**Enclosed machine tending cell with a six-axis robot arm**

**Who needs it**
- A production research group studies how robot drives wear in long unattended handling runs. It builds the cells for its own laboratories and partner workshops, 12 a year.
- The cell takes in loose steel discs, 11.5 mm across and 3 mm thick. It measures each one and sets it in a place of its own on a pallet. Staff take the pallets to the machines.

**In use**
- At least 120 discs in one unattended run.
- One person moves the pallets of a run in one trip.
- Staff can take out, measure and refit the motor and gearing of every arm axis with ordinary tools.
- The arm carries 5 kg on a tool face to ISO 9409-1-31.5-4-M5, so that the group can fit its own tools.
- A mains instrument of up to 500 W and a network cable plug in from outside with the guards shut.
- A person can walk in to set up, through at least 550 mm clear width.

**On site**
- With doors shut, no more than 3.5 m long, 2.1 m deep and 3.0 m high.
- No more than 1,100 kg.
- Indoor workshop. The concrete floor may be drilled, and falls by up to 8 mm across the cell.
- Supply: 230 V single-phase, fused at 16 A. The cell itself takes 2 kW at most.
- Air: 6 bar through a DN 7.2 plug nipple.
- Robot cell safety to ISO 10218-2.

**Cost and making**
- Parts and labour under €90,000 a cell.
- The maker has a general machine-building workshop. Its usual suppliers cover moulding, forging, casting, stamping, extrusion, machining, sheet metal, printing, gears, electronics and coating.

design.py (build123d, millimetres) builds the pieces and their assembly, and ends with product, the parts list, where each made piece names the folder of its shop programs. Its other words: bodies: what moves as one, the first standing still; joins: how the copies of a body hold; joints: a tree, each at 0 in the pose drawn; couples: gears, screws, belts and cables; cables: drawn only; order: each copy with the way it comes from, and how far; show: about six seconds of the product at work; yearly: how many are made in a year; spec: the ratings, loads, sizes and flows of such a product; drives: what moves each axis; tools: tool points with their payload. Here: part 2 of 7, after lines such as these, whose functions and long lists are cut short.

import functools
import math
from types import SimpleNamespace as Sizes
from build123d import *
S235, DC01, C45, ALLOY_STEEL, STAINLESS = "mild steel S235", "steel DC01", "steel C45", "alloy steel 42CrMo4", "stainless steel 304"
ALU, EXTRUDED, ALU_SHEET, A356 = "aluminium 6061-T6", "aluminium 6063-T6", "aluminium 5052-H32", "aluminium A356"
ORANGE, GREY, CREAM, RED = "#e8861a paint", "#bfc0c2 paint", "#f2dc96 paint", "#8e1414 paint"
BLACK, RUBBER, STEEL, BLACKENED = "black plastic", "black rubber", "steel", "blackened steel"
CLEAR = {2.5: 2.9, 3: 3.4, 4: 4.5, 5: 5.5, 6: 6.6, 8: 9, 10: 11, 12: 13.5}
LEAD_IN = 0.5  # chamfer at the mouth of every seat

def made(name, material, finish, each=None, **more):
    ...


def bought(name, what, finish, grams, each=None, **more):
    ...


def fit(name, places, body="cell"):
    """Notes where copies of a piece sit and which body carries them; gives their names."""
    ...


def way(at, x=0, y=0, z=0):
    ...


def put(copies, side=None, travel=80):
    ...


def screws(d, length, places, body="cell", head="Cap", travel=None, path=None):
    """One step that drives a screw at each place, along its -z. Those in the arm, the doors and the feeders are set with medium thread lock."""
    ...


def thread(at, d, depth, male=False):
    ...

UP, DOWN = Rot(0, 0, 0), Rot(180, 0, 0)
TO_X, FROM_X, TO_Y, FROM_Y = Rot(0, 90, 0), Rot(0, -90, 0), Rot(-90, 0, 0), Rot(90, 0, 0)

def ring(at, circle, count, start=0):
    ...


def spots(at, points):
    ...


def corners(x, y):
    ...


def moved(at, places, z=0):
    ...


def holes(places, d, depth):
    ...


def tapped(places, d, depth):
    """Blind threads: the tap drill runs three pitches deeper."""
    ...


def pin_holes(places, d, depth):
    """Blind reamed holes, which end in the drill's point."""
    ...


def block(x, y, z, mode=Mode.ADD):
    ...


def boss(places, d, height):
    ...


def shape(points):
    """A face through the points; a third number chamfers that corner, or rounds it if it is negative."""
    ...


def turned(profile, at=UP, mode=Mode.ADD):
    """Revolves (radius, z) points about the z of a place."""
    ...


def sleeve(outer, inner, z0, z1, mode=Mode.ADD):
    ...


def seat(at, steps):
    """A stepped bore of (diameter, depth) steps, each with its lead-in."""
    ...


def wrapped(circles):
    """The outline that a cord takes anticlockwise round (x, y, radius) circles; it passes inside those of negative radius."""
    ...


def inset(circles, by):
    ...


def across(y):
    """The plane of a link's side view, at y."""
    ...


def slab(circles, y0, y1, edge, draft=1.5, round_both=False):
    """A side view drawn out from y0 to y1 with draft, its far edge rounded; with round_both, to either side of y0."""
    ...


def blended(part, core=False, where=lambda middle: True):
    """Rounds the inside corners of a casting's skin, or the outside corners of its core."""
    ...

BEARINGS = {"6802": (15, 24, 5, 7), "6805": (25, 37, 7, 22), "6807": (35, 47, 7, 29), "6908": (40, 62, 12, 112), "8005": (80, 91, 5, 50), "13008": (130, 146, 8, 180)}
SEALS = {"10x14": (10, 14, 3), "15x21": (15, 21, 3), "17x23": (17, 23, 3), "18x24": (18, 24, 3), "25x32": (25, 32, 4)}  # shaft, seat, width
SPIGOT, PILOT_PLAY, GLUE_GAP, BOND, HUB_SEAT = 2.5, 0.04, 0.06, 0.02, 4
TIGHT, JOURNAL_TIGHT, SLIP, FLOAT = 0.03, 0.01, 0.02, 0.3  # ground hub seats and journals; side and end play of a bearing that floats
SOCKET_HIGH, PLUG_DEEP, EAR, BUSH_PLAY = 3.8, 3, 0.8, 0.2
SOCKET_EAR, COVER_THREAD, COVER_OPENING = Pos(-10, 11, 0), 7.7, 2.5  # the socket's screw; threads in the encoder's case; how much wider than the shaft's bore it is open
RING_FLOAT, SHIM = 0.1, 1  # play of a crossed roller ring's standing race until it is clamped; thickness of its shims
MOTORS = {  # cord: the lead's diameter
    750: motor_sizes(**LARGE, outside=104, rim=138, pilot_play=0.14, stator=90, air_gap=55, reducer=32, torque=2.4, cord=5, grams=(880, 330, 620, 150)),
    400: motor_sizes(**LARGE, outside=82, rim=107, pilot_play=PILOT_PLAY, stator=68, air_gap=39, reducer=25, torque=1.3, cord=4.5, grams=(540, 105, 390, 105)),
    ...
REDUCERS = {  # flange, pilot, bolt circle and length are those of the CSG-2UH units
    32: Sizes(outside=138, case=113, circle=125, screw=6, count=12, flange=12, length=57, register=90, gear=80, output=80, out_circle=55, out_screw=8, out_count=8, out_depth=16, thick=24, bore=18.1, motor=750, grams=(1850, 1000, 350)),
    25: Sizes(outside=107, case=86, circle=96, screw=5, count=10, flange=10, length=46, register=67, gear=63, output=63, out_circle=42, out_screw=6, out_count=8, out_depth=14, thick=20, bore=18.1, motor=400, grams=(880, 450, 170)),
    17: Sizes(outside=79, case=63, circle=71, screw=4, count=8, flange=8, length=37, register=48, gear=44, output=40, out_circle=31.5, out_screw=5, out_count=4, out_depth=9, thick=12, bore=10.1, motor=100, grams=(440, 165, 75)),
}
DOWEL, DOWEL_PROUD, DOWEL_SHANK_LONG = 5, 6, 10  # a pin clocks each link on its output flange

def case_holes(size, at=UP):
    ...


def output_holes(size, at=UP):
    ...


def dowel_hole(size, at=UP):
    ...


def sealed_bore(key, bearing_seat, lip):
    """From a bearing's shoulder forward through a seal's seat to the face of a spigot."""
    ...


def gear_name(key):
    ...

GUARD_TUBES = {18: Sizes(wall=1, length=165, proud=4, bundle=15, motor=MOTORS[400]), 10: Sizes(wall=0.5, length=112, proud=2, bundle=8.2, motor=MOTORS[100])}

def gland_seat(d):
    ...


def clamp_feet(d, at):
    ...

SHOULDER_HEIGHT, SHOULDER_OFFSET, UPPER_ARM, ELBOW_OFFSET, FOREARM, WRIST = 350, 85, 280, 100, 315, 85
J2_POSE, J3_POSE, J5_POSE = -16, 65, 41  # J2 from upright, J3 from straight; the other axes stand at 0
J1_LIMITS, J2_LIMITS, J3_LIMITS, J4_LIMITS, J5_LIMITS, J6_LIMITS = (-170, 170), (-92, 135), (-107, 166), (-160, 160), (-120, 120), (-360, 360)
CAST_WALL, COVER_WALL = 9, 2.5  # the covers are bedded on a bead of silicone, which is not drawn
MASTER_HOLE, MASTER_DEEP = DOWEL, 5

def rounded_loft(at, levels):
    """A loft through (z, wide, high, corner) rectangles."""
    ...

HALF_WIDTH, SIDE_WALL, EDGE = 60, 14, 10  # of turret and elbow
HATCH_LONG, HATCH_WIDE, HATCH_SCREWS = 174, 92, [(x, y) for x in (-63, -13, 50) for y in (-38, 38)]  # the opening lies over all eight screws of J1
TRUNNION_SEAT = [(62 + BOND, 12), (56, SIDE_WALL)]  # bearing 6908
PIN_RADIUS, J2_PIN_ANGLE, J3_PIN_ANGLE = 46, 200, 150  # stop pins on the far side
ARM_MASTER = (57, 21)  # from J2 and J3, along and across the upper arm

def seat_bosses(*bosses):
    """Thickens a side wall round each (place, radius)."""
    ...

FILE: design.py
@made("Turret cover", "PA12", CREAM)
def make_turret_cover():
    with BuildPart() as cover:
        add(rounded_loft(UP, [(0, HATCH_LONG - 1, HATCH_WIDE - 1, 12), (7, HATCH_LONG - 3, HATCH_WIDE - 3, 11)]))
        fillet(cover.edges().group_by(Axis.Z)[-1], 3)
        add(rounded_loft(UP, [(0, HATCH_LONG - 24, HATCH_WIDE - 32, 12), (3, HATCH_LONG - 24, HATCH_WIDE - 32, 12)]), mode=Mode.SUBTRACT)
        for x in (-48, 17):
            add(rounded_loft(Pos(x, 0, 0), [(6, 30, 56, 3), (7, 32, 58, 4)]), mode=Mode.SUBTRACT)  # recesses for rating plates
        holes(spots(Pos(0, 0, 7), HATCH_SCREWS), CLEAR[4], 7)
        holes(spots(Pos(0, 0, 7), HATCH_SCREWS), 8.2, 2.5)
    return cover.part


# ---------------------------------------------------------------- upper arm: a driven side and a far side, tied together
ARM_INNER, ARM_OUTER, DOME_TOP, FAR_OUTER = 63, 124, 138, 104
WAIST_AT, WAIST_SWEEP = 156, 200
TIE_AT, TIE_D, TIE_BOSS = (97, -46), 20, 80
ARM_LEVELS = [(ARM_INNER, 80, 49, 62), (85, 79, 48, 61), (104, 77, 46.5, 59), (117, 73, 44.5, 55), (ARM_OUTER, 68, 42, 50)]  # y, then radius at the shoulder, half the waist, radius at the elbow
FAR_LEVELS = [(-ARM_INNER, 74, 49, 62), (-80, 73.3, 48, 61), (-94, 72.3, 47, 59.5), (-FAR_OUTER, 71, 45, 57)]
J2_OUT, J3_OUT = Pos(0, ARM_INNER, 0) * FROM_Y, Pos(UPPER_ARM, ARM_INNER, 0) * FROM_Y
J2_FLANGE, J3_FLANGE = Pos(0, DOME_TOP, 0) * Rot(0, 90 - J2_POSE, 0) * TO_Y, Pos(UPPER_ARM, ARM_OUTER, 0) * Rot(0, J3_POSE, 0) * TO_Y
ARM_SEATS = [(J2_OUT * Pos(0, 0, -60), [(80, 2)]), (J3_OUT * Pos(0, 0, -49), [(63, 2)])]
ARM_CUPS = [(J2_OUT, [(0, 5), (72, 5), (71, -25), (59.5, -42), (58.5, -56), (58.5, -60), (0, -60)]), (J3_OUT, [(0, 5), (56, 5), (55, -21), (46, -33), (45, -45), (45, -49), (0, -49)])]
ARM_COVER = [(UPPER_ARM, 0, 48), (WAIST_AT, 240, -WAIST_SWEEP), (96, 30, 12), (96, -30, 12), (WAIST_AT, -240, -WAIST_SWEEP)]
ARM_COVER_SEAT, ARM_COVER_SCREWS = 6.5, [(94, -29), (94, 29), (190, -35), (190, 35), (UPPER_ARM + 36, -18), (UPPER_ARM + 36, 18)]
CAP_D, CAP_SCREWS = 122, ring(Pos(0, DOME_TOP, 0) * TO_Y, 100, 6, 30)
FAR_FLOOR, FAR_BOSS = 75, 78
FAR_COVER_SCREWS = [(-65, 0), (20, -62), (20, 62), (WAIST_AT, -39.5), (WAIST_AT, 39.5), (UPPER_ARM + 26, -44), (UPPER_ARM + 26, 44)]
CLAMP_SCREWS, SLEEVE_D, FAR_COVER_HIGH = [(140, -22), (162, -22)], 8, 11  # the conduit holder is screwed through the cover to a pad in the casting
HOSE_WAY = 10  # on the J2 axis, where air tube and valve lead leave the far cover for the conduit
FAR_MASTERS = [Pos(x, -FAR_FLOOR, z) * FROM_Y for x, z in (ARM_MASTER, (UPPER_ARM - ARM_MASTER[0], ARM_MASTER[1]))]
FAR_SEATS = [(Pos(x, -FAR_BOSS, 0) * FROM_Y, [(44, FAR_BOSS - ARM_INNER)]) for x in (0, UPPER_ARM)]
GROOVE_WIDE, GROOVE_DEEP = 16, 7  # the stop pins run in these arcs
GROOVES = [(0, J2_PIN_ANGLE - J2_LIMITS[1] - 1, J2_PIN_ANGLE - J2_LIMITS[0] + 1), (UPPER_ARM, J3_PIN_ANGLE + J3_LIMITS[0] - 1, J3_PIN_ANGLE + J3_LIMITS[1] + 1)]


def arm_outline(shoulder, waist, elbow):
    return [(0, 0, shoulder), (WAIST_AT, -waist - WAIST_SWEEP, -WAIST_SWEEP), (UPPER_ARM, 0, elbow), (WAIST_AT, waist + WAIST_SWEEP, -WAIST_SWEEP)]


def on_side(y, points):
    """Screw places on a link's flat side, from (x, z)."""
    return [Pos(x, y, z) * (TO_Y if y > 0 else FROM_Y) for x, z in points]


def tie_boss(y, mode=Mode.ADD):
    turned([(0, 0), (14.5, 0), (12, abs(y) - ARM_INNER), (0, abs(y) - ARM_INNER)], on_side(math.copysign(ARM_INNER, y), [TIE_AT])[0], mode)


@functools.cache
def upper_arm_skin():
    with BuildPart() as skin:
        add(Solid.make_loft([across(y) * wrapped(arm_outline(*sizes)) for y, *sizes in ARM_LEVELS]))
        turned([(0, 0), (80.6, 0), (79.5, 38, -60), (CAP_D / 2 + 3, DOME_TOP - ARM_INNER), (0, DOME_TOP - ARM_INNER)], Pos(0, ARM_INNER, 0) * TO_Y)
        tie_boss(ARM_OUTER)
    return blended(skin.part)


@functools.cache
def upper_arm_pocket():
    return slab([(108, -16, 12), (200, -18, 12), (200, 18, 12), (108, 16, 12)], ARM_OUTER + 5, ARM_INNER + CAST_WALL, 5, draft=2)


@made("Upper arm", A356, CREAM)
def make_upper_arm():
    with BuildPart() as arm:
        add(upper_arm_skin())
        add(upper_arm_pocket(), mode=Mode.SUBTRACT)
        for at, profile in ARM_CUPS:
            turned(profile, at, Mode.SUBTRACT)
        for at, steps in ARM_SEATS:
            seat(at, steps)
        holes(output_holes(32, J2_FLANGE), CLEAR[8], 14)
        holes(output_holes(25, J3_FLANGE), CLEAR[6], 11)
        holes([dowel_hole(32, J2_FLANGE), dowel_hole(25, J3_FLANGE)], DOWEL, 14)
        holes(on_side(DOME_TOP, [(0, 0), (UPPER_ARM, 0)]), 20, 30)  # for greasing
        tapped(on_side(ARM_OUTER, ARM_COVER_SCREWS), 4, 7)
        tapped(CAP_SCREWS, 4, 8)
        holes(on_side(ARM_OUTER, [TIE_AT]), 15, ARM_OUTER - TIE_BOSS)
        holes(on_side(TIE_BOSS, [TIE_AT]), CLEAR[8], TIE_BOSS - ARM_INNER)
    return arm.part


@functools.cache
def far_arm_skin():
    with BuildPart() as skin:
        add(Solid.make_loft([across(y) * wrapped(arm_outline(*sizes)) for y, *sizes in FAR_LEVELS]))
        tie_boss(-FAR_OUTER)
    return skin.part


@functools.cache
def far_arm_pocket():
    with BuildPart() as pocket:
        add(slab(inset(arm_outline(*FAR_LEVELS[-1][1:]), 11), -FAR_OUTER - 5, -FAR_FLOOR, 4, draft=2))
        for at, _ in FAR_SEATS:
            turned([(0, 0), (33, 0), (36, FAR_FLOOR - FAR_BOSS - 1), (0, FAR_FLOOR - FAR_BOSS - 1)], at, Mode.SUBTRACT)
        tie_boss(-FAR_OUTER - 6, Mode.SUBTRACT)
        add(slab([*((x, z - 30, 9) for x, z in CLAMP_SCREWS), *((x, z, 9) for x, z in CLAMP_SCREWS[::-1])], 2 - FAR_FLOOR, -FAR_OUTER - 7, 0, draft=2), mode=Mode.SUBTRACT)
    return blended(pocket.part, core=True, where=lambda middle: middle.Y > -FAR_OUTER)


@made("Far arm", A356, CREAM)
def make_far_arm():
    with BuildPart() as arm:
        add(far_arm_skin())
        add(far_arm_pocket(), mode=Mode.SUBTRACT)
        for at, steps in FAR_SEATS:
            seat(at, steps)
            seat(at * Pos(0, 0, ARM_INNER - FAR_BOSS) * DOWN, [(steps[0][0], 1)])
            tapped(ring(at, TRUNNIONS[40].circle, 4, 45), 4, 7)
        for x, start, end in GROOVES:
            with BuildSketch(across(-ARM_INNER)):
                SlotArc(Edge.make_circle(PIN_RADIUS, Plane((x, 0, 0)), -end, -start), GROOVE_WIDE)
            extrude(amount=GROOVE_DEEP, mode=Mode.SUBTRACT)
        holes(FAR_MASTERS, MASTER_HOLE, FAR_FLOOR - ARM_INNER)
        tapped(on_side(-FAR_OUTER, FAR_COVER_SCREWS), 4, 8)
        tapped(on_side(-FAR_OUTER, CLAMP_SCREWS), 5, 15)
        holes(on_side(-FAR_OUTER, [TIE_AT]), 15, FAR_OUTER - TIE_BOSS)
        holes(on_side(-TIE_BOSS, [TIE_AT]), CLEAR[8], TIE_BOSS - ARM_INNER)
    return arm.part


def side_cover(outline, y, high, edge, screw_points, screw=4, seat_high=5):
    """A crowned shell on a link's flat side, with sunk screws in bosses."""
    side = math.copysign(1, y)
    skin = slab(outline, y, y + side * high, edge, draft=4)
    add(skin)
    add(slab(inset(outline, COVER_WALL), y, y + side * (high - COVER_WALL), edge - COVER_WALL, draft=4), mode=Mode.SUBTRACT)
    add([skin & (at * Solid.make_cylinder(screw + 2, high - 1)) for at in on_side(y, screw_points)])
    holes(on_side(y + side * high, screw_points), screw + 1, high)
    holes(on_side(y + side * high, screw_points), 2 * screw, high - seat_high)


@made("Upper arm cover", "PA12", CREAM)
def make_upper_arm_cover():
    with BuildPart() as cover:
        side_cover(ARM_COVER, ARM_OUTER, 12, 7, ARM_COVER_SCREWS, seat_high=ARM_COVER_SEAT)
        for start, end, half, proud in ((108, 170, 16, 2), (155, 232, 29, 4)):  # a rib, and the raised field across the waist
            add(slab([(x, z, 6) for x, z in ((start + 6, 6 - half), (end - 6, 6 - half), (end - 6, half - 6), (start + 6, half - 6))], ARM_OUTER + 10.5, ARM_OUTER + 12 + proud, 1.5, draft=20))
    return cover.part


@made("Far arm cover", "PA12", CREAM)
def make_far_arm_cover():
    with BuildPart() as cover:
        side_cover(inset(arm_outline(*FAR_LEVELS[-1][1:]), -0.5), -FAR_OUTER, FAR_COVER_HIGH, 6, FAR_COVER_SCREWS)
        for x, half in ((45, 40), (110, 36), (200, 36), (UPPER_ARM - 20, 36)):  # ribs
            block((x - 1, x + 1), (-FAR_OUTER - 9, -FAR_OUTER - 3), (-half, half))
        boss(on_side(-FAR_OUTER, CLAMP_SCREWS), 13, FAR_COVER_HIGH - 1)
        holes(on_side(-FAR_OUTER - FAR_COVER_HIGH, CLAMP_SCREWS), SLEEVE_D + 0.5, FAR_COVER_HIGH)
        holes(on_side(-FAR_OUTER - FAR_COVER_HIGH, [(0, 0)]), HOSE_WAY, FAR_COVER_HIGH)
    return cover.part


@made("Shoulder cap", "PA12", CREAM)
def make_shoulder_cap():
    top = moved(UP, CAP_SCREWS, 12)
    with BuildPart() as cap:
        turned([(44, 0), (CAP_D / 2 + 1.5, 0), (CAP_D / 2 - 2, 12, -4), (0, 12), (0, 9.5), (42, 9.5)], Pos(0, DOME_TOP, 0) * TO_Y)
        holes(top, CLEAR[4], 12)
        holes(top, 8, 7)
    return cap.part


@made("Tie bar", C45, BLACKENED)
def make_tie_bar():
    with BuildPart() as bar:
        turned([(0, -ARM_INNER), (TIE_D / 2, -ARM_INNER, LEAD_IN), (TIE_D / 2, ARM_INNER, LEAD_IN), (0, ARM_INNER)])
        tapped([Pos(0, 0, ARM_INNER), Pos(0, 0, -ARM_INNER) * DOWN], 8, 16)
    return bar.part


# Hollow pivots opposite the reducers; the harness runs through them
TRUNNIONS = {40: Sizes(flange=62, thick=6, circle=53, screw=4, pilot=44, pilot_long=18, shoulder=44, reach=18, width=12, bore=30),
             35: Sizes(flange=68, thick=5, circle=58, screw=3, pilot=48, pilot_long=12, shoulder=38, reach=15, width=7, bore=30)}


@made("Trunnion {} mm", C45, BLACKENED, each=TRUNNIONS)
def make_trunnion(journal):
    t = TRUNNIONS[journal]
    pilot, race, shoulder = (t.pilot - PILOT_PLAY) / 2, (journal - SLIP) / 2, FLOAT - t.reach
    step = [(pilot, -t.pilot_long, LEAD_IN), (t.shoulder / 2, -t.pilot_long), (t.shoulder / 2, shoulder)] if t.shoulder < t.pilot else [(pilot, shoulder, LEAD_IN)]
    with BuildPart() as trunnion:
        turned([(t.bore / 2, t.thick, 1), (t.flange / 2, t.thick, LEAD_IN), (t.flange / 2, 0), (pilot, 0), *step, (race, shoulder),
                (race, -t.reach - t.width, LEAD_IN), (t.bore / 2, -t.reach - t.width, 1)])
        holes(ring(Pos(0, 0, t.thick), t.circle, 4, 45), CLEAR[t.screw], t.thick)
        if journal == 35:
            holes([Pos(t.circle / 2, 0, t.thick)], CLEAR[MASTER_HOLE], t.thick)
    return trunnion.part


# ---------------------------------------------------------------- elbow
ELBOW_SIDE = [(0, 0, 64), (54, 56, -12), (28, 146, 14), (-68, 125, 35), (-78, 40, 25)]
ELBOW_FRONT, ELBOW_BACK, ELBOW_WALL = 46, -105, 8
J3_FACE, J3_FAR, J4_FACE = Pos(0, HALF_WIDTH, 0) * TO_Y, Pos(0, -HALF_WIDTH, 0) * FROM_Y, Pos(ELBOW_FRONT, 0, ELBOW_OFFSET) * TO_X
ELBOW_SEATS = [(J3_FACE, [(82, SIDE_WALL)]), (J3_FAR, TRUNNION_SEAT), (J4_FACE, [(52, 14)])]
J3_PIN = Rot(0, J3_PIN_ANGLE, 0) * Pos(PIN_RADIUS, -HALF_WIDTH, 0) * FROM_Y
J4_GROOVE, J4_GROOVE_WIDE, J4_GROOVE_DEEP = 97, 12, 5  # the forearm's clamp ring and its screws turn in it
J4_STOP_ANGLE = 45  # from the top toward the far side; the forearm's dog stands opposite
J4_PIN = J4_FACE * Rot(0, 0, 180 + J4_STOP_ANGLE) * Pos(61, 0, 0)
ELBOW_MASTERS = on_side(-HALF_WIDTH, [(-ARM_MASTER[0], ARM_MASTER[1]), (24, ELBOW_OFFSET)])
AT_ELBOW_LID = Pos(ELBOW_BACK, 0, 82) * FROM_X
LID_HIGH, LID_WIDE, LID_SCREWS = 88, 96, corners(35, 39)
AT_ELBOW_PLATE, ELBOW_PLATE, ELBOW_PLATE_THICK, ELBOW_PLATE_SCREWS = Pos(-38, 0, 164), (36, 72), 1.5, [(0, -26), (0, 26)]


@functools.cache
def elbow_skin():
    with BuildPart() as skin:
        add(slab(ELBOW_SIDE, 0, HALF_WIDTH, EDGE - 1, round_both=True))
        pin = (J4_FACE.inverse() * J4_PIN).position
        add(Solid.make_loft([J4_FACE * Pos(0, 0, z) * wrapped([(0, 0, 47 + grow), (-45, 0, 6.5 + grow), (pin.X, pin.Y, 6.5 + grow)]) for z, grow in ((-8, 2), (0, 0))], ruled=True))
        add(rounded_loft(AT_ELBOW_LID, [(-8, LID_HIGH + 2, LID_WIDE + 4, 14), (0, LID_HIGH, LID_WIDE, 12)]))
        add(rounded_loft(AT_ELBOW_PLATE, [(-8, ELBOW_PLATE[0] + 6, ELBOW_PLATE[1] + 8, 9), (0, ELBOW_PLATE[0] + 2, ELBOW_PLATE[1] + 2, 7)]))
    return blended(skin.part, where=lambda middle: middle.X < 0)


@functools.cache
def elbow_room():
    with BuildPart() as room:
        add(slab([(0, 0, 55), (46, 56, -12), *inset(ELBOW_SIDE[2:], ELBOW_WALL)], 0, HALF_WIDTH - 7, 4, round_both=True))
        seat_bosses((J3_FACE, 54), (J3_FAR, 39), (J3_PIN, 11))
        add(rounded_loft(AT_ELBOW_LID, [(-20, LID_HIGH - 24, LID_WIDE - 24, 14), (10, LID_HIGH - 24, LID_WIDE - 24, 14)]))
    return blended(room.part, core=True)


@made("Elbow", A356, CREAM)
def make_elbow():
    with BuildPart() as elbow:
        add(elbow_skin())
        add(elbow_room(), mode=Mode.SUBTRACT)
        for at, steps in ELBOW_SEATS:
            seat(at, steps)
        holes(case_holes(25, J3_FACE), 5, SIDE_WALL)
        holes(case_holes(17, J4_FACE), 4, 14)
        turned([(J4_GROOVE / 2 + x, z) for x, z in corners(J4_GROOVE_WIDE / 2, J4_GROOVE_DEEP)], J4_FACE, Mode.SUBTRACT)
        holes([J4_PIN], 8, 18)
        pin_holes(ELBOW_MASTERS, MASTER_HOLE, MASTER_DEEP)
        holes([J3_PIN], 10, SIDE_WALL)
        holes(spots(AT_ELBOW_LID, LID_SCREWS), 4, 12)
        holes(spots(AT_ELBOW_PLATE, ELBOW_PLATE_SCREWS), 4, 20)
    return elbow.part


@made("Elbow plate", ALU_SHEET, CREAM)
def make_elbow_plate():  # covers the pad that takes a user's bracket
    with BuildPart() as plate:
        with BuildSketch():
            RectangleRounded(*ELBOW_PLATE, 6)
            with Locations(*ELBOW_PLATE_SCREWS):
                Circle(CLEAR[4] / 2, mode=Mode.SUBTRACT)
        extrude(amount=ELBOW_PLATE_THICK)
    return plate.part


@made("Elbow cover", "PA12", CREAM)
def make_elbow_cover():
    with BuildPart() as cover:
        add(rounded_loft(UP, [(0, LID_HIGH - 1, LID_WIDE - 1, 12), (5, LID_HIGH - 3, LID_WIDE - 3, 11)]))
        fillet(cover.edges().group_by(Axis.Z)[-1], 2.5)
        add(rounded_loft(UP, [(0, LID_HIGH - 24, LID_WIDE - 24, 14), (2, LID_HIGH - 24, LID_WIDE - 24, 14)]), mode=Mode.SUBTRACT)
        holes(spots(Pos(0, 0, 5), LID_SCREWS), CLEAR[4], 5)
        holes(spots(Pos(0, 0, 5), LID_SCREWS), 8.2, 2)
    return cover.part


# ---------------------------------------------------------------- forearm
FORE_ROOT, FORE_HALF, FORK_INNER, FORK_ROOT, J5_MOTOR, FORE_WALL = 47, 55, 42, 244, 180, 99
# J4's crossed roller ring. Its outer race is clamped in the forearm's root on the bench. A cup that lies captive behind it clamps the inner race on the motor's flange;
# four of the reducer's screws draw it down, and are driven through the forearm.
J4_RING, ROOT_D, ROOT_CLAMP_BORE, ROOT_CLAMP_THICK, ROOT_SCREWS, CUP_D, CUP_WEB, SCREW_WAY = BEARINGS["8005"], 104, 87.5, 3, (J4_GROOVE, 16, 11.25), 84, 3, 7.5
FORE_SIDE = [(30, -40, 15), (FOREARM, 0, 51), (30, 40, 15)]
FORE_CONE = [(0, FORE_ROOT), (ROOT_D / 2, FORE_ROOT), (53, 62), (80, 118), (80, 400), (0, 400)]
J5_FACE, J5_FAR, J5_MOTOR_FACE = (Pos(x, y, 0) * turn for x, y, turn in ((FOREARM, FORE_HALF, TO_Y), (FOREARM, -FORE_HALF, FROM_Y), (J5_MOTOR, FORE_HALF, TO_Y)))
FOREARM_SEATS = [(Pos(FORE_ROOT, 0, 0) * FROM_X, [(J4_RING[1] + SLIP, J4_RING[2]), (CUP_D + 2, 22), (65, 40), (40, 42), (gland_seat(10), FORE_WALL - FORE_ROOT)]),
                 (J5_FACE, [(63, FORE_HALF - FORK_INNER)]),
                 (J5_MOTOR_FACE, [(52, 12)]), (J5_FAR, [(48, FORE_HALF - FORK_INNER)])]
FORE_COVER = [(128, -32, 12), (FOREARM, 0, 45), (128, 32, 12)]
FORE_COVER_SCREWS = [(128, -32), (128, 32), (262, -38), (262, 38)]
FORE_WINDOW = [(140, -12, 12), (205, -12, 12), (205, 12, 12), (140, 12, 12)]  # in the far wall
AT_FORK_ROOT, KEY_HOLE = Pos(FORK_ROOT, 0, 0) * TO_X, 7
DRIVER_HOLES = output_holes(17, AT_FORK_ROOT) + case_holes(17, AT_FORK_ROOT)[1::2] + clamp_feet(10, AT_FORK_ROOT)  # in line with the screws of J4
J6_SOCKET = Pos(245, -FORE_HALF, 0) * FROM_Y  # the wrist has no room for it: J6's flying lead is plugged in under the cable cover
J4_DOG, J5_STOP_RADIUS = Rot(180 + J4_STOP_ANGLE, 0, 0) * Pos(59, 0, 51), 31
J5_STOP, J5_MASTER = J5_FAR * Pos(-J5_STOP_RADIUS, 0, 0), Pos(TRUNNIONS[35].circle / 2, 0, 0)
J4_FLANGE, J4_MASTER = Pos(FORE_WALL, 0, 0) * TO_X, Pos(57, -FORE_HALF, 0) * FROM_Y
VALVE_PAD, VALVE_SCREWS = Pos(150, 0, 55), [(0, -39), (0, 39)]
CLIP_THREADS = [Pos(x, y, 52.5) for x in (74, 92) for y in (-16, 16)]  # for a user's hose clips; screws shut them


@functools.cache
def forearm_skin():
    with BuildPart() as skin:
        add(slab(FORE_SIDE, 0, FORE_HALF, 4.5, round_both=True))
        turned(FORE_CONE, TO_X, Mode.INTERSECT)
        add(rounded_loft(VALVE_PAD, [(-8, 62, 98, 12), (0, 56, 94, 8)]))
    return blended(skin.part)


@functools.cache
def forearm_room():
    with BuildPart() as room:
        add(slab([(FORE_WALL + 6, -36, 6), (FORK_ROOT - 14, -34, 6), (FORK_ROOT - 14, 34, 6), (FORE_WALL + 6, 36, 6)], 0, FORE_HALF - 12, 0, draft=0, round_both=True))
        turned([(max(r - CAST_WALL, 0), x) for r, x in FORE_CONE], TO_X, Mode.INTERSECT)
        add(slab(FORE_WINDOW, -30, -FORE_HALF - 10, 0, draft=0))
    return blended(room.part, core=True)


@functools.cache
def fork_gap():
    return rounded_loft(Pos(FORK_ROOT + 70, 0, 0), [(-70, 140, 2 * FORK_INNER, 6), (70, 140, 2 * FORK_INNER, 6)])


@made("Forearm", A356, CREAM)
def make_forearm():
    with BuildPart() as forearm:
        add(forearm_skin())
        add([forearm_room(), fork_gap()], mode=Mode.SUBTRACT)
        for at, steps in FOREARM_SEATS:
            seat(at, steps)
        holes(output_holes(17, J4_FLANGE), CLEAR[5], 11)
        holes(DRIVER_HOLES, KEY_HOLE, 12)
        holes(case_holes(17, J4_FLANGE * Pos(0, 0, 2))[1::2], SCREW_WAY, 33)
        holes(clamp_feet(10, J4_FLANGE), 3, 13)
        tapped(ring(FOREARM_SEATS[0][0], *ROOT_SCREWS), 3, 6)
        tapped([J6_SOCKET * SOCKET_EAR], 3, 8)
        holes([dowel_hole(17, J4_FLANGE)], DOWEL, 11)
        tapped(case_holes(17, J5_FACE), 4, 8)
        tapped(ring(J5_FAR, TRUNNIONS[35].circle, 4, 45), 3, 9)
        holes(case_holes(17, J5_MOTOR_FACE)[::2], 4, 12)
        holes([J4_DOG * Pos(0, 0, 4)], 13.5, 4)
        holes([J4_DOG, J5_STOP], 8, FORE_HALF - FORK_INNER)
        holes([J5_FAR * J5_MASTER], MASTER_HOLE, FORE_HALF - FORK_INNER)
        pin_holes([J4_MASTER], MASTER_HOLE, MASTER_DEEP + 3)
        tapped(on_side(FORE_HALF, FORE_COVER_SCREWS) + on_side(-FORE_HALF, FORE_COVER_SCREWS), 3, 7)
        holes(spots(VALVE_PAD, VALVE_SCREWS), 5, 17)
        holes(moved(UP, CLIP_THREADS, 4), 9, 4)
        tapped(CLIP_THREADS, 4, 9)
        tapped([AT_IDLER * Pos(IDLER_THROW, 0, 0)], 4, 10)
    return forearm.part


@made("Root clamp ring", STAINLESS, "stainless steel")
def make_root_clamp_ring():
    with BuildPart() as clamp:
        sleeve(ROOT_D, ROOT_CLAMP_BORE, 0, ROOT_CLAMP_THICK)
        holes(ring(Pos(0, 0, ROOT_CLAMP_THICK), *ROOT_SCREWS), CLEAR[3], ROOT_CLAMP_THICK)
    return clamp.part


@made("Clamp cup", C45, BLACKENED)
def make_clamp_cup():
    r = REDUCERS[17]
    pilot, bore, top = r.outside / 2 + 0.1, r.case / 2 + 0.5, r.flange + CUP_WEB
    with BuildPart() as cup:
        turned([(pilot, SHIM, 0.3), (CUP_D / 2, SHIM), (CUP_D / 2, top, LEAD_IN), (bore, top), (bore, r.flange), (pilot, r.flange)])
        holes(case_holes(17, Pos(0, 0, top))[1::2], CLEAR[r.screw], CUP_WEB)
        holes(case_holes(17, Pos(0, 0, top))[::2], SCREW_WAY, CUP_WEB)  # round the heads of the four that hold the reducer first
    return cup.part


@bought("Key hole plug", "cover plug for 7 mm holes", "#c6c7cb plastic", 0.3, material="TPE")
def make_key_hole_plug():
    with BuildPart() as plug:
        turned([(0, -2.4), (KEY_HOLE / 2 + 0.15, -2.4, 0.5), (KEY_HOLE / 2 + 0.15, 0), (4.5, 0), (4.5, 0.6), (0, 0.6)])
    return plug.part


@made("Belt cover", "PA12", CREAM)
def make_belt_cover():
    with BuildPart() as cover:
        side_cover(FORE_COVER, FORE_HALF, 37, 8, FORE_COVER_SCREWS, screw=3)
    return cover.part


@made("Forearm cable cover", "PA12", CREAM)
def make_forearm_cable_cover():
    with BuildPart() as cover:
        side_cover(FORE_COVER, -FORE_HALF, 18, 8, FORE_COVER_SCREWS, screw=3)
    return cover.part


# The J5 belt stage
PULLEY_D, PULLEY_WIDE, BELT_WIDE, BELT_THICK, PULLEY_Y, J5_SPACER = 45.1, 11, 9, 1.4, 76, 7
BELT_MIDDLE, IDLER_D, IDLER_HUB, IDLER_DROP, IDLER_THROW, IDLER_SEAT = (J5_MOTOR + FOREARM) / 2, 24, 16, 16, 2.5, 21
AT_IDLER = Pos(BELT_MIDDLE, FORE_HALF, -IDLER_DROP) * TO_Y
IDLER = "belt tension roller 24 x 10 with needle bearing, on an eccentric of 2.5 mm"
J5_BACK = FORE_HALF + J5_SPACER + REDUCERS[17].flange
# The input shaft runs in two bearings, the outer of which lies inside its pulley, in line with the belt.
INPUT_FLANGE, INPUT_LIP, INPUT_NOSE, INPUT_TAIL, INPUT_SEAL = 4, 2, 30, 6, "17x23"

INPUT_END = INPUT_LIP + 2 * BEARINGS["6802"][2]


def pulley_rim():
    boss([UP], PULLEY_D, PULLEY_WIDE)
    boss([UP, Pos(0, 0, PULLEY_WIDE - 0.8)], PULLEY_D + 4, 0.8)


@bought("Belt pulley", "toothed pulley 3M, aluminium, 48 teeth, 9 wide, with hub, bore 14", "aluminium", 55)
def make_belt_pulley():
    hub = PULLEY_Y - FORE_HALF - MOTORS[100].flange - HUB_SEAT
    with BuildPart() as pulley:
        pulley_rim()
        boss([DOWN], 24, hub)
        holes([Pos(0, 0, PULLEY_WIDE)], MOTORS[100].end, PULLEY_WIDE + hub)
    return pulley.part


@bought("Input pulley", "toothed pulley 3M, aluminium, 48 teeth, 9 wide, recessed 33 across, bore 14", "aluminium", 35)
def make_input_pulley():
    web = J5_BACK + INPUT_END - PULLEY_Y
    with BuildPart() as pulley:
        pulley_rim()
        boss([UP], INPUT_NOSE + 8, web + INPUT_TAIL)
        holes([DOWN], INPUT_NOSE + 3, web + 0.5)
        holes([DOWN], MOTORS[100].end, web + INPUT_TAIL)
    return pulley.part


@made("Input housing", ALU, "#26272a anodised aluminium")
def make_input_housing():
    r, bore = REDUCERS[17], MOTORS[100].seat
    spigot = (r.register - PILOT_PLAY) / 2
    with BuildPart() as housing:
        turned([(spigot, SPIGOT, LEAD_IN), (spigot, 0), (r.outside / 2, 0), (r.outside / 2, -INPUT_FLANGE), (INPUT_NOSE / 2, -INPUT_FLANGE), (INPUT_NOSE / 2, -INPUT_END, LEAD_IN),
                (bore / 2, -INPUT_END, LEAD_IN), *sealed_bore(INPUT_SEAL, bore, INPUT_LIP)])
        holes(case_holes(17), CLEAR[r.screw], INPUT_FLANGE)
    return housing.part


@made("Reducer spacer", ALU, "#26272a anodised aluminium")
def make_reducer_spacer():
    r = REDUCERS[17]
    inner, outer = r.case / 2 + 0.2, r.outside / 2
    with BuildPart() as spacer:
        turned([(inner, 0, 0.3), (outer, 0, 0.3), (outer, J5_SPACER, 0.3), (inner, J5_SPACER, 0.3)])
        holes(case_holes(17, Pos(0, 0, J5_SPACER)), CLEAR[r.screw], J5_SPACER)
    return spacer.part


@bought("Wrist belt", "toothed belt HTD 420-3M, 3 mm pitch, 9 wide", RUBBER, 9, material="rubber CR")
def make_wrist_belt():
    back = [*((x - BELT_MIDDLE, 0, PULLEY_D / 2 + BELT_THICK) for x in (J5_MOTOR, FOREARM)), (0, IDLER_DROP, -IDLER_D / 2)]
    with BuildPart() as belt:
        extrude(Face(wrapped(back), [wrapped(inset(back, BELT_THICK))]), BELT_WIDE, dir=(0, 0, 1))
    return belt.part


@bought("Idler eccentric", IDLER, STEEL, 50)
def make_idler_eccentric():
    low, r = PULLEY_Y - FORE_HALF, IDLER_HUB / 2
    with BuildPart() as hub:
        turned([(0, 0), (r + 1, 0), (r + 1, low + 0.4), (r, low + 0.4), (r, low + 10.6), (r + 1, low + 10.6), (r + 1, low + 11.5), (0, low + 11.5)])
        holes([Pos(IDLER_THROW, 0, low + 11.5)], CLEAR[4], low + 11.5)
        holes([Pos(IDLER_THROW, 0, low + 11.5)], 7.5, low + 11.5 - IDLER_SEAT)
    return hub.part


@bought("Idler roller", IDLER, STEEL, 18)
def make_idler_roller():
    with BuildPart() as roller:
        sleeve(IDLER_D, IDLER_HUB + 0.1, PULLEY_Y - FORE_HALF + 0.5, PULLEY_Y - FORE_HALF + 10.5)
    return roller.part


@bought("Wave generator with shaft", gear_name("17x80"), BLACKENED, 85)
def make_wave_generator_with_shaft():
    m, tail = MOTORS[100], -INPUT_END - INPUT_TAIL
    end, race, land, rim = (m.end + TIGHT) / 2, (m.journal + JOURNAL_TIGHT) / 2, SEALS[INPUT_SEAL][0] / 2, REDUCERS[17].gear / 2 - 1.1
    with BuildPart() as cam:
        turned([(0, tail), (end, tail, 0.3), (end, -INPUT_END), (race, -INPUT_END, 0.2), (race, -INPUT_LIP), (land, -INPUT_LIP, 0.3), (land, HUB_SEAT), (rim, HUB_SEAT), (rim, m.nose), (0, m.nose)])
    return cam.part


STOP_SCREW, STOP_DOG, STOP_DOG_LONG = 16, 5.5, 4.3


@bought("Wrist stop screw", f"set screw with dog point ISO 4028 M8 x {STOP_SCREW}, 45H", BLACKENED, 4, threads=[thread(UP, 8, STOP_SCREW - STOP_DOG_LONG, male=True)])
def make_wrist_stop_screw():
    with BuildPart() as screw:
        turned([(0, -STOP_SCREW), (STOP_DOG / 2, -STOP_SCREW, 0.3), (STOP_DOG / 2, STOP_DOG_LONG - STOP_SCREW), (4, STOP_DOG_LONG - STOP_SCREW, 0.6), (4, 0, 0.6), (0, 0)])
        with BuildSketch():
            RegularPolygon(2, 6, major_radius=False)
        extrude(amount=-5, mode=Mode.SUBTRACT)
    return screw.part


# ---------------------------------------------------------------- wrist
WRIST_HALF, WRIST_BARREL, WRIST_FLOOR = FORK_INNER - 2, 40, 28.5
WRIST_FRONT, WRIST_FLANGE = WRIST - REDUCERS[17].length - MOTORS[100].flange, J5_BACK - REDUCERS[17].length
WRIST_CONE = [(0, -50), (62, -50), (62, 4), (REDUCERS[17].outside / 2, WRIST_FRONT), (0, WRIST_FRONT)]
WRIST_GROOVE, WRIST_GROOVE_DEEP = 8, 4.5  # the stop screw runs in this arc
J6_FACE, WRIST_NEAR, WRIST_FAR = Pos(WRIST_FRONT, 0, 0) * TO_X, Pos(0, WRIST_HALF, 0) * TO_Y, Pos(0, -WRIST_HALF, 0) * FROM_Y
WRIST_SEATS = [(J6_FACE, [(52, 14)]), (WRIST_NEAR, [(66, 4), (40, WRIST_HALF - WRIST_FLANGE)]), (WRIST_FAR, [(47 + BOND, 7), (43.5, 26)])]
J5_DRIVE, J5_FLANGE = Pos(FOREARM, J5_BACK, 0) * FROM_Y, Pos(0, WRIST_FLANGE, 0) * FROM_Y * Rot(0, 0, 90)
WRIST_SCREWS = output_holes(17, Pos(0, WRIST_FLOOR, 0) * FROM_Y)


@functools.cache
def wrist_skin():
    with BuildPart() as skin:
        add(slab([(0, 0, WRIST_BARREL), (WRIST, 0, WRIST_BARREL)], 0, WRIST_HALF, 3, round_both=True))
        turned(WRIST_CONE, TO_X, Mode.INTERSECT)
    return skin.part.solid()


@functools.cache
def wrist_room():
    with BuildPart() as room:
        turned([(0, -30), (27.5, -30, -18), (27.5, WRIST_FRONT - 14, -1.4), (0, WRIST_FRONT - 14)], TO_X)
    return room.part


@made("Wrist", A356, CREAM)
def make_wrist():
    with BuildPart() as wrist:
        add(wrist_skin())
        add(wrist_room(), mode=Mode.SUBTRACT)
        for at, steps in WRIST_SEATS:
            seat(at, steps)
        tapped(case_holes(17, J6_FACE), 4, 7)
        holes([dowel_hole(17, J5_FLANGE) * DOWN], DOWEL, 14)
        pin_holes([WRIST_FAR * J5_MASTER], MASTER_HOLE, MASTER_DEEP)
        with BuildSketch(across(-WRIST_HALF)):
            SlotArc(Edge.make_circle(J5_STOP_RADIUS, Plane.XY, 180 + J5_LIMITS[0], 180 + J5_LIMITS[1]), WRIST_GROOVE)
        extrude(amount=-WRIST_GROOVE_DEEP, mode=Mode.SUBTRACT)
        holes(moved(UP, WRIST_SCREWS, 18), 10.2, 18)
        holes(WRIST_SCREWS, CLEAR[5], WRIST_HALF - WRIST_FLOOR)
    return wrist.part


@made("Guard tube {} mm", STAINLESS, "stainless steel", each=GUARD_TUBES)
def make_guard_tube(d):
    with BuildPart() as tube:
        sleeve(d, d - 2 * GUARD_TUBES[d].wall, -GUARD_TUBES[d].length, 0)
    return tube.part


# ---------------------------------------------------------------- gripper: takes a pallet by its long sides
ADAPTER_THICK, GRIPPER_TOP, JAW_TOP, JAW_AT, JAW_STROKE, FINGER_THICK = 12, 66, 90, 22, 10, 15
GRIPPER_SCREWS, ADAPTER_SEAT = corners(13, 38), [(REDUCERS[17].output + 0.06, 2)]
JAW_SCREWS = [Pos(0, 9, z) * TO_Y for z in (73, 84)]  # in the jaw's outer face
# Centring sleeves round the screws locate each finger on its jaw, and the body on the adapter.
CENTRING_D, CENTRING_HALF, CENTRING_SEAT, CENTRED_SCREWS = 6, 2.5, 3, spots(Pos(0, 0, ADAPTER_THICK), GRIPPER_SCREWS[::2])


@bought("Centring sleeve", f"centring sleeve {CENTRING_D} h6 x 4.3 x {2 * CENTRING_HALF:g}, for M4, hardened", STEEL, 0.5)
def make_centring_sleeve():
    r = CENTRING_D / 2 - 0.01
    with BuildPart() as centring:
        turned([(2.15, -CENTRING_HALF), (r, -CENTRING_HALF, 0.3), (r, CENTRING_HALF, 0.3), (2.15, CENTRING_HALF)])
    return centring.part


@made("Gripper adapter", ALU, "aluminium")
def make_gripper_adapter():
    top = Pos(0, 0, ADAPTER_THICK)
    with BuildPart() as plate:
        with BuildSketch():
            RectangleRounded(48, 90, 6)
        extrude(amount=ADAPTER_THICK)
        seat(DOWN, ADAPTER_SEAT)
        holes(output_holes(17, top), CLEAR[5], ADAPTER_THICK)
        holes(output_holes(17, top), 10, 5.5)
        holes([dowel_hole(17, top)], DOWEL, ADAPTER_THICK)
        holes(spots(top, GRIPPER_SCREWS), 4, ADAPTER_THICK)
        pin_holes(CENTRED_SCREWS, CENTRING_D, CENTRING_SEAT)
    return plate.part


GRIPPER = "pneumatic parallel gripper cylinder, bore 32, 10 mm a jaw, 6 bar, 240 N, of which a closing spring gives 70 N, with two position sensors"
ON_PORTS, HOLDING_VALVE = Pos(0, 32, 36) * TO_Y, 11
HOLDING_SCREWS = spots(ON_PORTS, [(-12, 0), (12, 0)])


@bought("Holding valve", "twin pilot-operated check valve 6 bar, flanged, with push-in fittings for 4 mm tube", "aluminium", 30)
def make_holding_valve():  # it shuts the air in the gripper when the supply is dumped
    with BuildPart() as valve:
        block((-16, 16), (-11, 11), (0, HOLDING_VALVE))
        for d, depth in ((CLEAR[3], HOLDING_VALVE), (6.5, HOLDING_VALVE - 5)):
            holes([ON_PORTS.inverse() * at * Pos(0, 0, HOLDING_VALVE) for at in HOLDING_SCREWS], d, depth)
    return valve.part


@bought("Gripper body", GRIPPER, "#9a9da2 paint", 480, threads=[thread(p, 3, 7) for p in HOLDING_SCREWS])
def make_gripper_body():
    with BuildPart() as body:
        block((-18, 18), (-44, 44), (ADAPTER_THICK, ADAPTER_THICK + 8))
        block((-18, 18), (-32, 32), (ADAPTER_THICK, 48))
        block((-18, 18), (-44, 44), (48, GRIPPER_TOP))
        for side in (-1, 1):
            block((-6.05, 6.05), (side * (JAW_AT - 9), side * (JAW_AT + 9 + JAW_STROKE)), (52, GRIPPER_TOP), Mode.SUBTRACT)
            block((-9.05, 9.05), (side * (JAW_AT - 9), side * (JAW_AT + 9 + JAW_STROKE)), (51.95, 58.05), Mode.SUBTRACT)
        holes(spots(Pos(0, 0, ADAPTER_THICK + 8), GRIPPER_SCREWS), CLEAR[4], 8)
        holes(spots(Pos(0, 0, GRIPPER_TOP), GRIPPER_SCREWS), 7.5, 18)
        holes(HOLDING_SCREWS, 3, 7)
        holes([at * DOWN for at in CENTRED_SCREWS], CENTRING_D, CENTRING_HALF)
    return body.part


@bought("Gripper jaw", GRIPPER, BLACKENED, 60, threads=[thread(p * Pos(0, 0, -CENTRING_HALF), 4, 9) for p in JAW_SCREWS])
def make_gripper_jaw():
    with BuildPart() as jaw:
        block((-9, 9), (-9, 9), (52, 58))
        block((-6, 6), (-9, 9), (52, GRIPPER_TOP + 1))
        block((-8, 8), (-9, 9), (GRIPPER_TOP + 1, JAW_TOP))
        holes(JAW_SCREWS, 4, 9 + CENTRING_HALF)
        holes(JAW_SCREWS, CENTRING_D, CENTRING_HALF)
    return jaw.part


PALLET_WIDE, PALLET_LONG, PALLET_THICK = 140, 280, 8
# The pallet's long edges are bevelled on both faces, and wedge without play into a V-groove in each finger, which finds them within 2 mm and holds the pallet level.
# A pin across the groove enters a notch in that edge, so that it can't slide out. The jaws close on it 1 mm before the end of their stroke.
GRIP, FINGER_ROOT, FINGER_TIP, FINGER_LIP, GROOVE_FROM = PALLET_WIDE / 2 - JAW_AT - 1, 10, 180, 5, 132
FLANK, BEVEL, GROOVE_RELIEF = 30, 1.5, 0.5  # the flanks' angle to the pallet's face, the bevel's width, room at the groove's floor
FINGER_PIN, FINGER_PIN_AT, NOTCH_D, NOTCH_FROM_END = 4, 165, 7, 20
FINGER_PIN_HOLE = Pos(FINGER_PIN_AT, GRIP, FINGER_THICK)
FINGER_SEATS = [Pos(p.position.Z, 9, FINGER_THICK / 2) * FROM_Y for p in JAW_SCREWS]


def wedge_half(inward):
    """Half the width of the V, so far in from the pallet's edge."""
    return PALLET_THICK / 2 + (inward - BEVEL) * math.tan(math.radians(FLANK))


@bought("Finger pin", f"dowel pin {FINGER_PIN} p6 x {FINGER_THICK - 1}, hardened", STEEL, 1.4)
def make_finger_pin():
    r = FINGER_PIN / 2 + 0.01
    with BuildPart() as pin:
        turned([(0, 0.5), (r, 0.5, 0.4), (r, FINGER_THICK - 0.5, 0.4), (0, FINGER_THICK - 0.5)])
    return pin.part


@made("Finger", ALU, "aluminium")
def make_finger():
    lip, back, heel = GRIP - FINGER_LIP, GRIP + 8, 9 + FINGER_ROOT
    with BuildPart() as finger:
        extrude(shape([(68, 9), (96, 9, -4), (122, lip, -6), (FINGER_TIP, lip, -1), (FINGER_TIP, back, -3), (113, back, -10), (90, heel, -5), (68, heel, -2)]), FINGER_THICK)
        for inward in (-GROOVE_RELIEF, FINGER_LIP):
            with BuildSketch(across(GRIP - inward)):
                SlotCenterPoint((FINGER_TIP, FINGER_THICK / 2), (GROOVE_FROM, FINGER_THICK / 2), 2 * wedge_half(inward))
        loft(ruled=True, mode=Mode.SUBTRACT)
        holes(FINGER_SEATS, CLEAR[4], FINGER_ROOT)
        pin_holes(FINGER_SEATS, CENTRING_D, CENTRING_SEAT)
        holes([FINGER_PIN_HOLE], FINGER_PIN, FINGER_THICK)
    return finger.part


# ---------------------------------------------------------------- dress pack
CONDUIT_D, CONDUIT_AT = 34, Pos(0, -178, 22) * TO_X


@bought("Valve block", "valve block, two 5/2 solenoid valves 24 V 1 W, with conduit elbow", "#1d1d1f plastic", 650)
def make_valve_block():
    with BuildPart() as valves:
        block((-26, 26), (-20, 20), (0, 6))
        block((-14, 14), (-46, 46), (0, 6))
        block((-18, 18), (-32, 32), (6, 62))
        chamfer(valves.edges().group_by(Axis.Z)[-1], 4)
        turned([(0, 0), (19, 0), (19, 30), (23, 30), (23, 56, -10), (0, 56)], Pos(-16, -8, 50) * FROM_X)
        boss([Pos(0, 8, 62)], CONDUIT_D + 4, 16)
        holes(spots(Pos(0, 0, 6), VALVE_SCREWS), CLEAR[5], 6)
    return valves.part


@bought("Spacer sleeve", f"spacer sleeve {SLEEVE_D} x 5.3 x {FAR_COVER_HIGH}, steel", "zinc steel", 2.4)
def make_spacer_sleeve():
    with BuildPart() as spacer:
        sleeve(SLEEVE_D, 5.3, 0, FAR_COVER_HIGH)
    return spacer.part


@bought("Earth lug", "ring lug M4 with serrated face, for 2.5 mm2", "copper", 0.5)
def make_earth_lug():
    with BuildPart() as lug:
        extrude(Face(wrapped([(0, 0, 4), (0, -9, 2)])), EAR, dir=(0, 0, 1))
        holes([Pos(0, 0, EAR)], CLEAR[4], EAR)
    return lug.part


def earthed(length, places, body, head="Cap", travel=None):
    """Screws M4 into bare threads, with an earth lug under the first; gives the steps."""
    lug = fit("Earth lug", places[0], body)
    return [put(lug, way(places[0], z=1), 15), screws(4, length, [places[0] * Pos(0, 0, EAR), *places[1:]], body, head, travel)]


@bought("Conduit holder", "conduit holder NW29 with swivel sleeve", "#1d1d1f plastic", 260)
def make_conduit_holder():
    with BuildPart() as holder:
        block((130, 172), (-FAR_OUTER - 17, -FAR_OUTER - 11), (-30, 16))
        block((116, 140), (-170, -FAR_OUTER - 11), (-4, 16))
        turned([(0, -20), (23, -20, -4), (25, 20), (35, 70), (35, 85), (41, 85, -3), (41, 140, -3), (22, 140), (22, 165), (0, 165)], CONDUIT_AT)
        holes([CONDUIT_AT * Pos(0, 0, 165)], CONDUIT_D + 1, 185)
        holes(on_side(-FAR_OUTER - 17, CLAMP_SCREWS), CLEAR[5], 6)
    return holder.part


# ---------------------------------------------------------------- the arm goes together from the base outward
def cover_steps(name, at, body, side, d, length, places, head="Cap"):
    return [put(fit(name, at, body), side, 40), screws(d, length, places, body, head)]
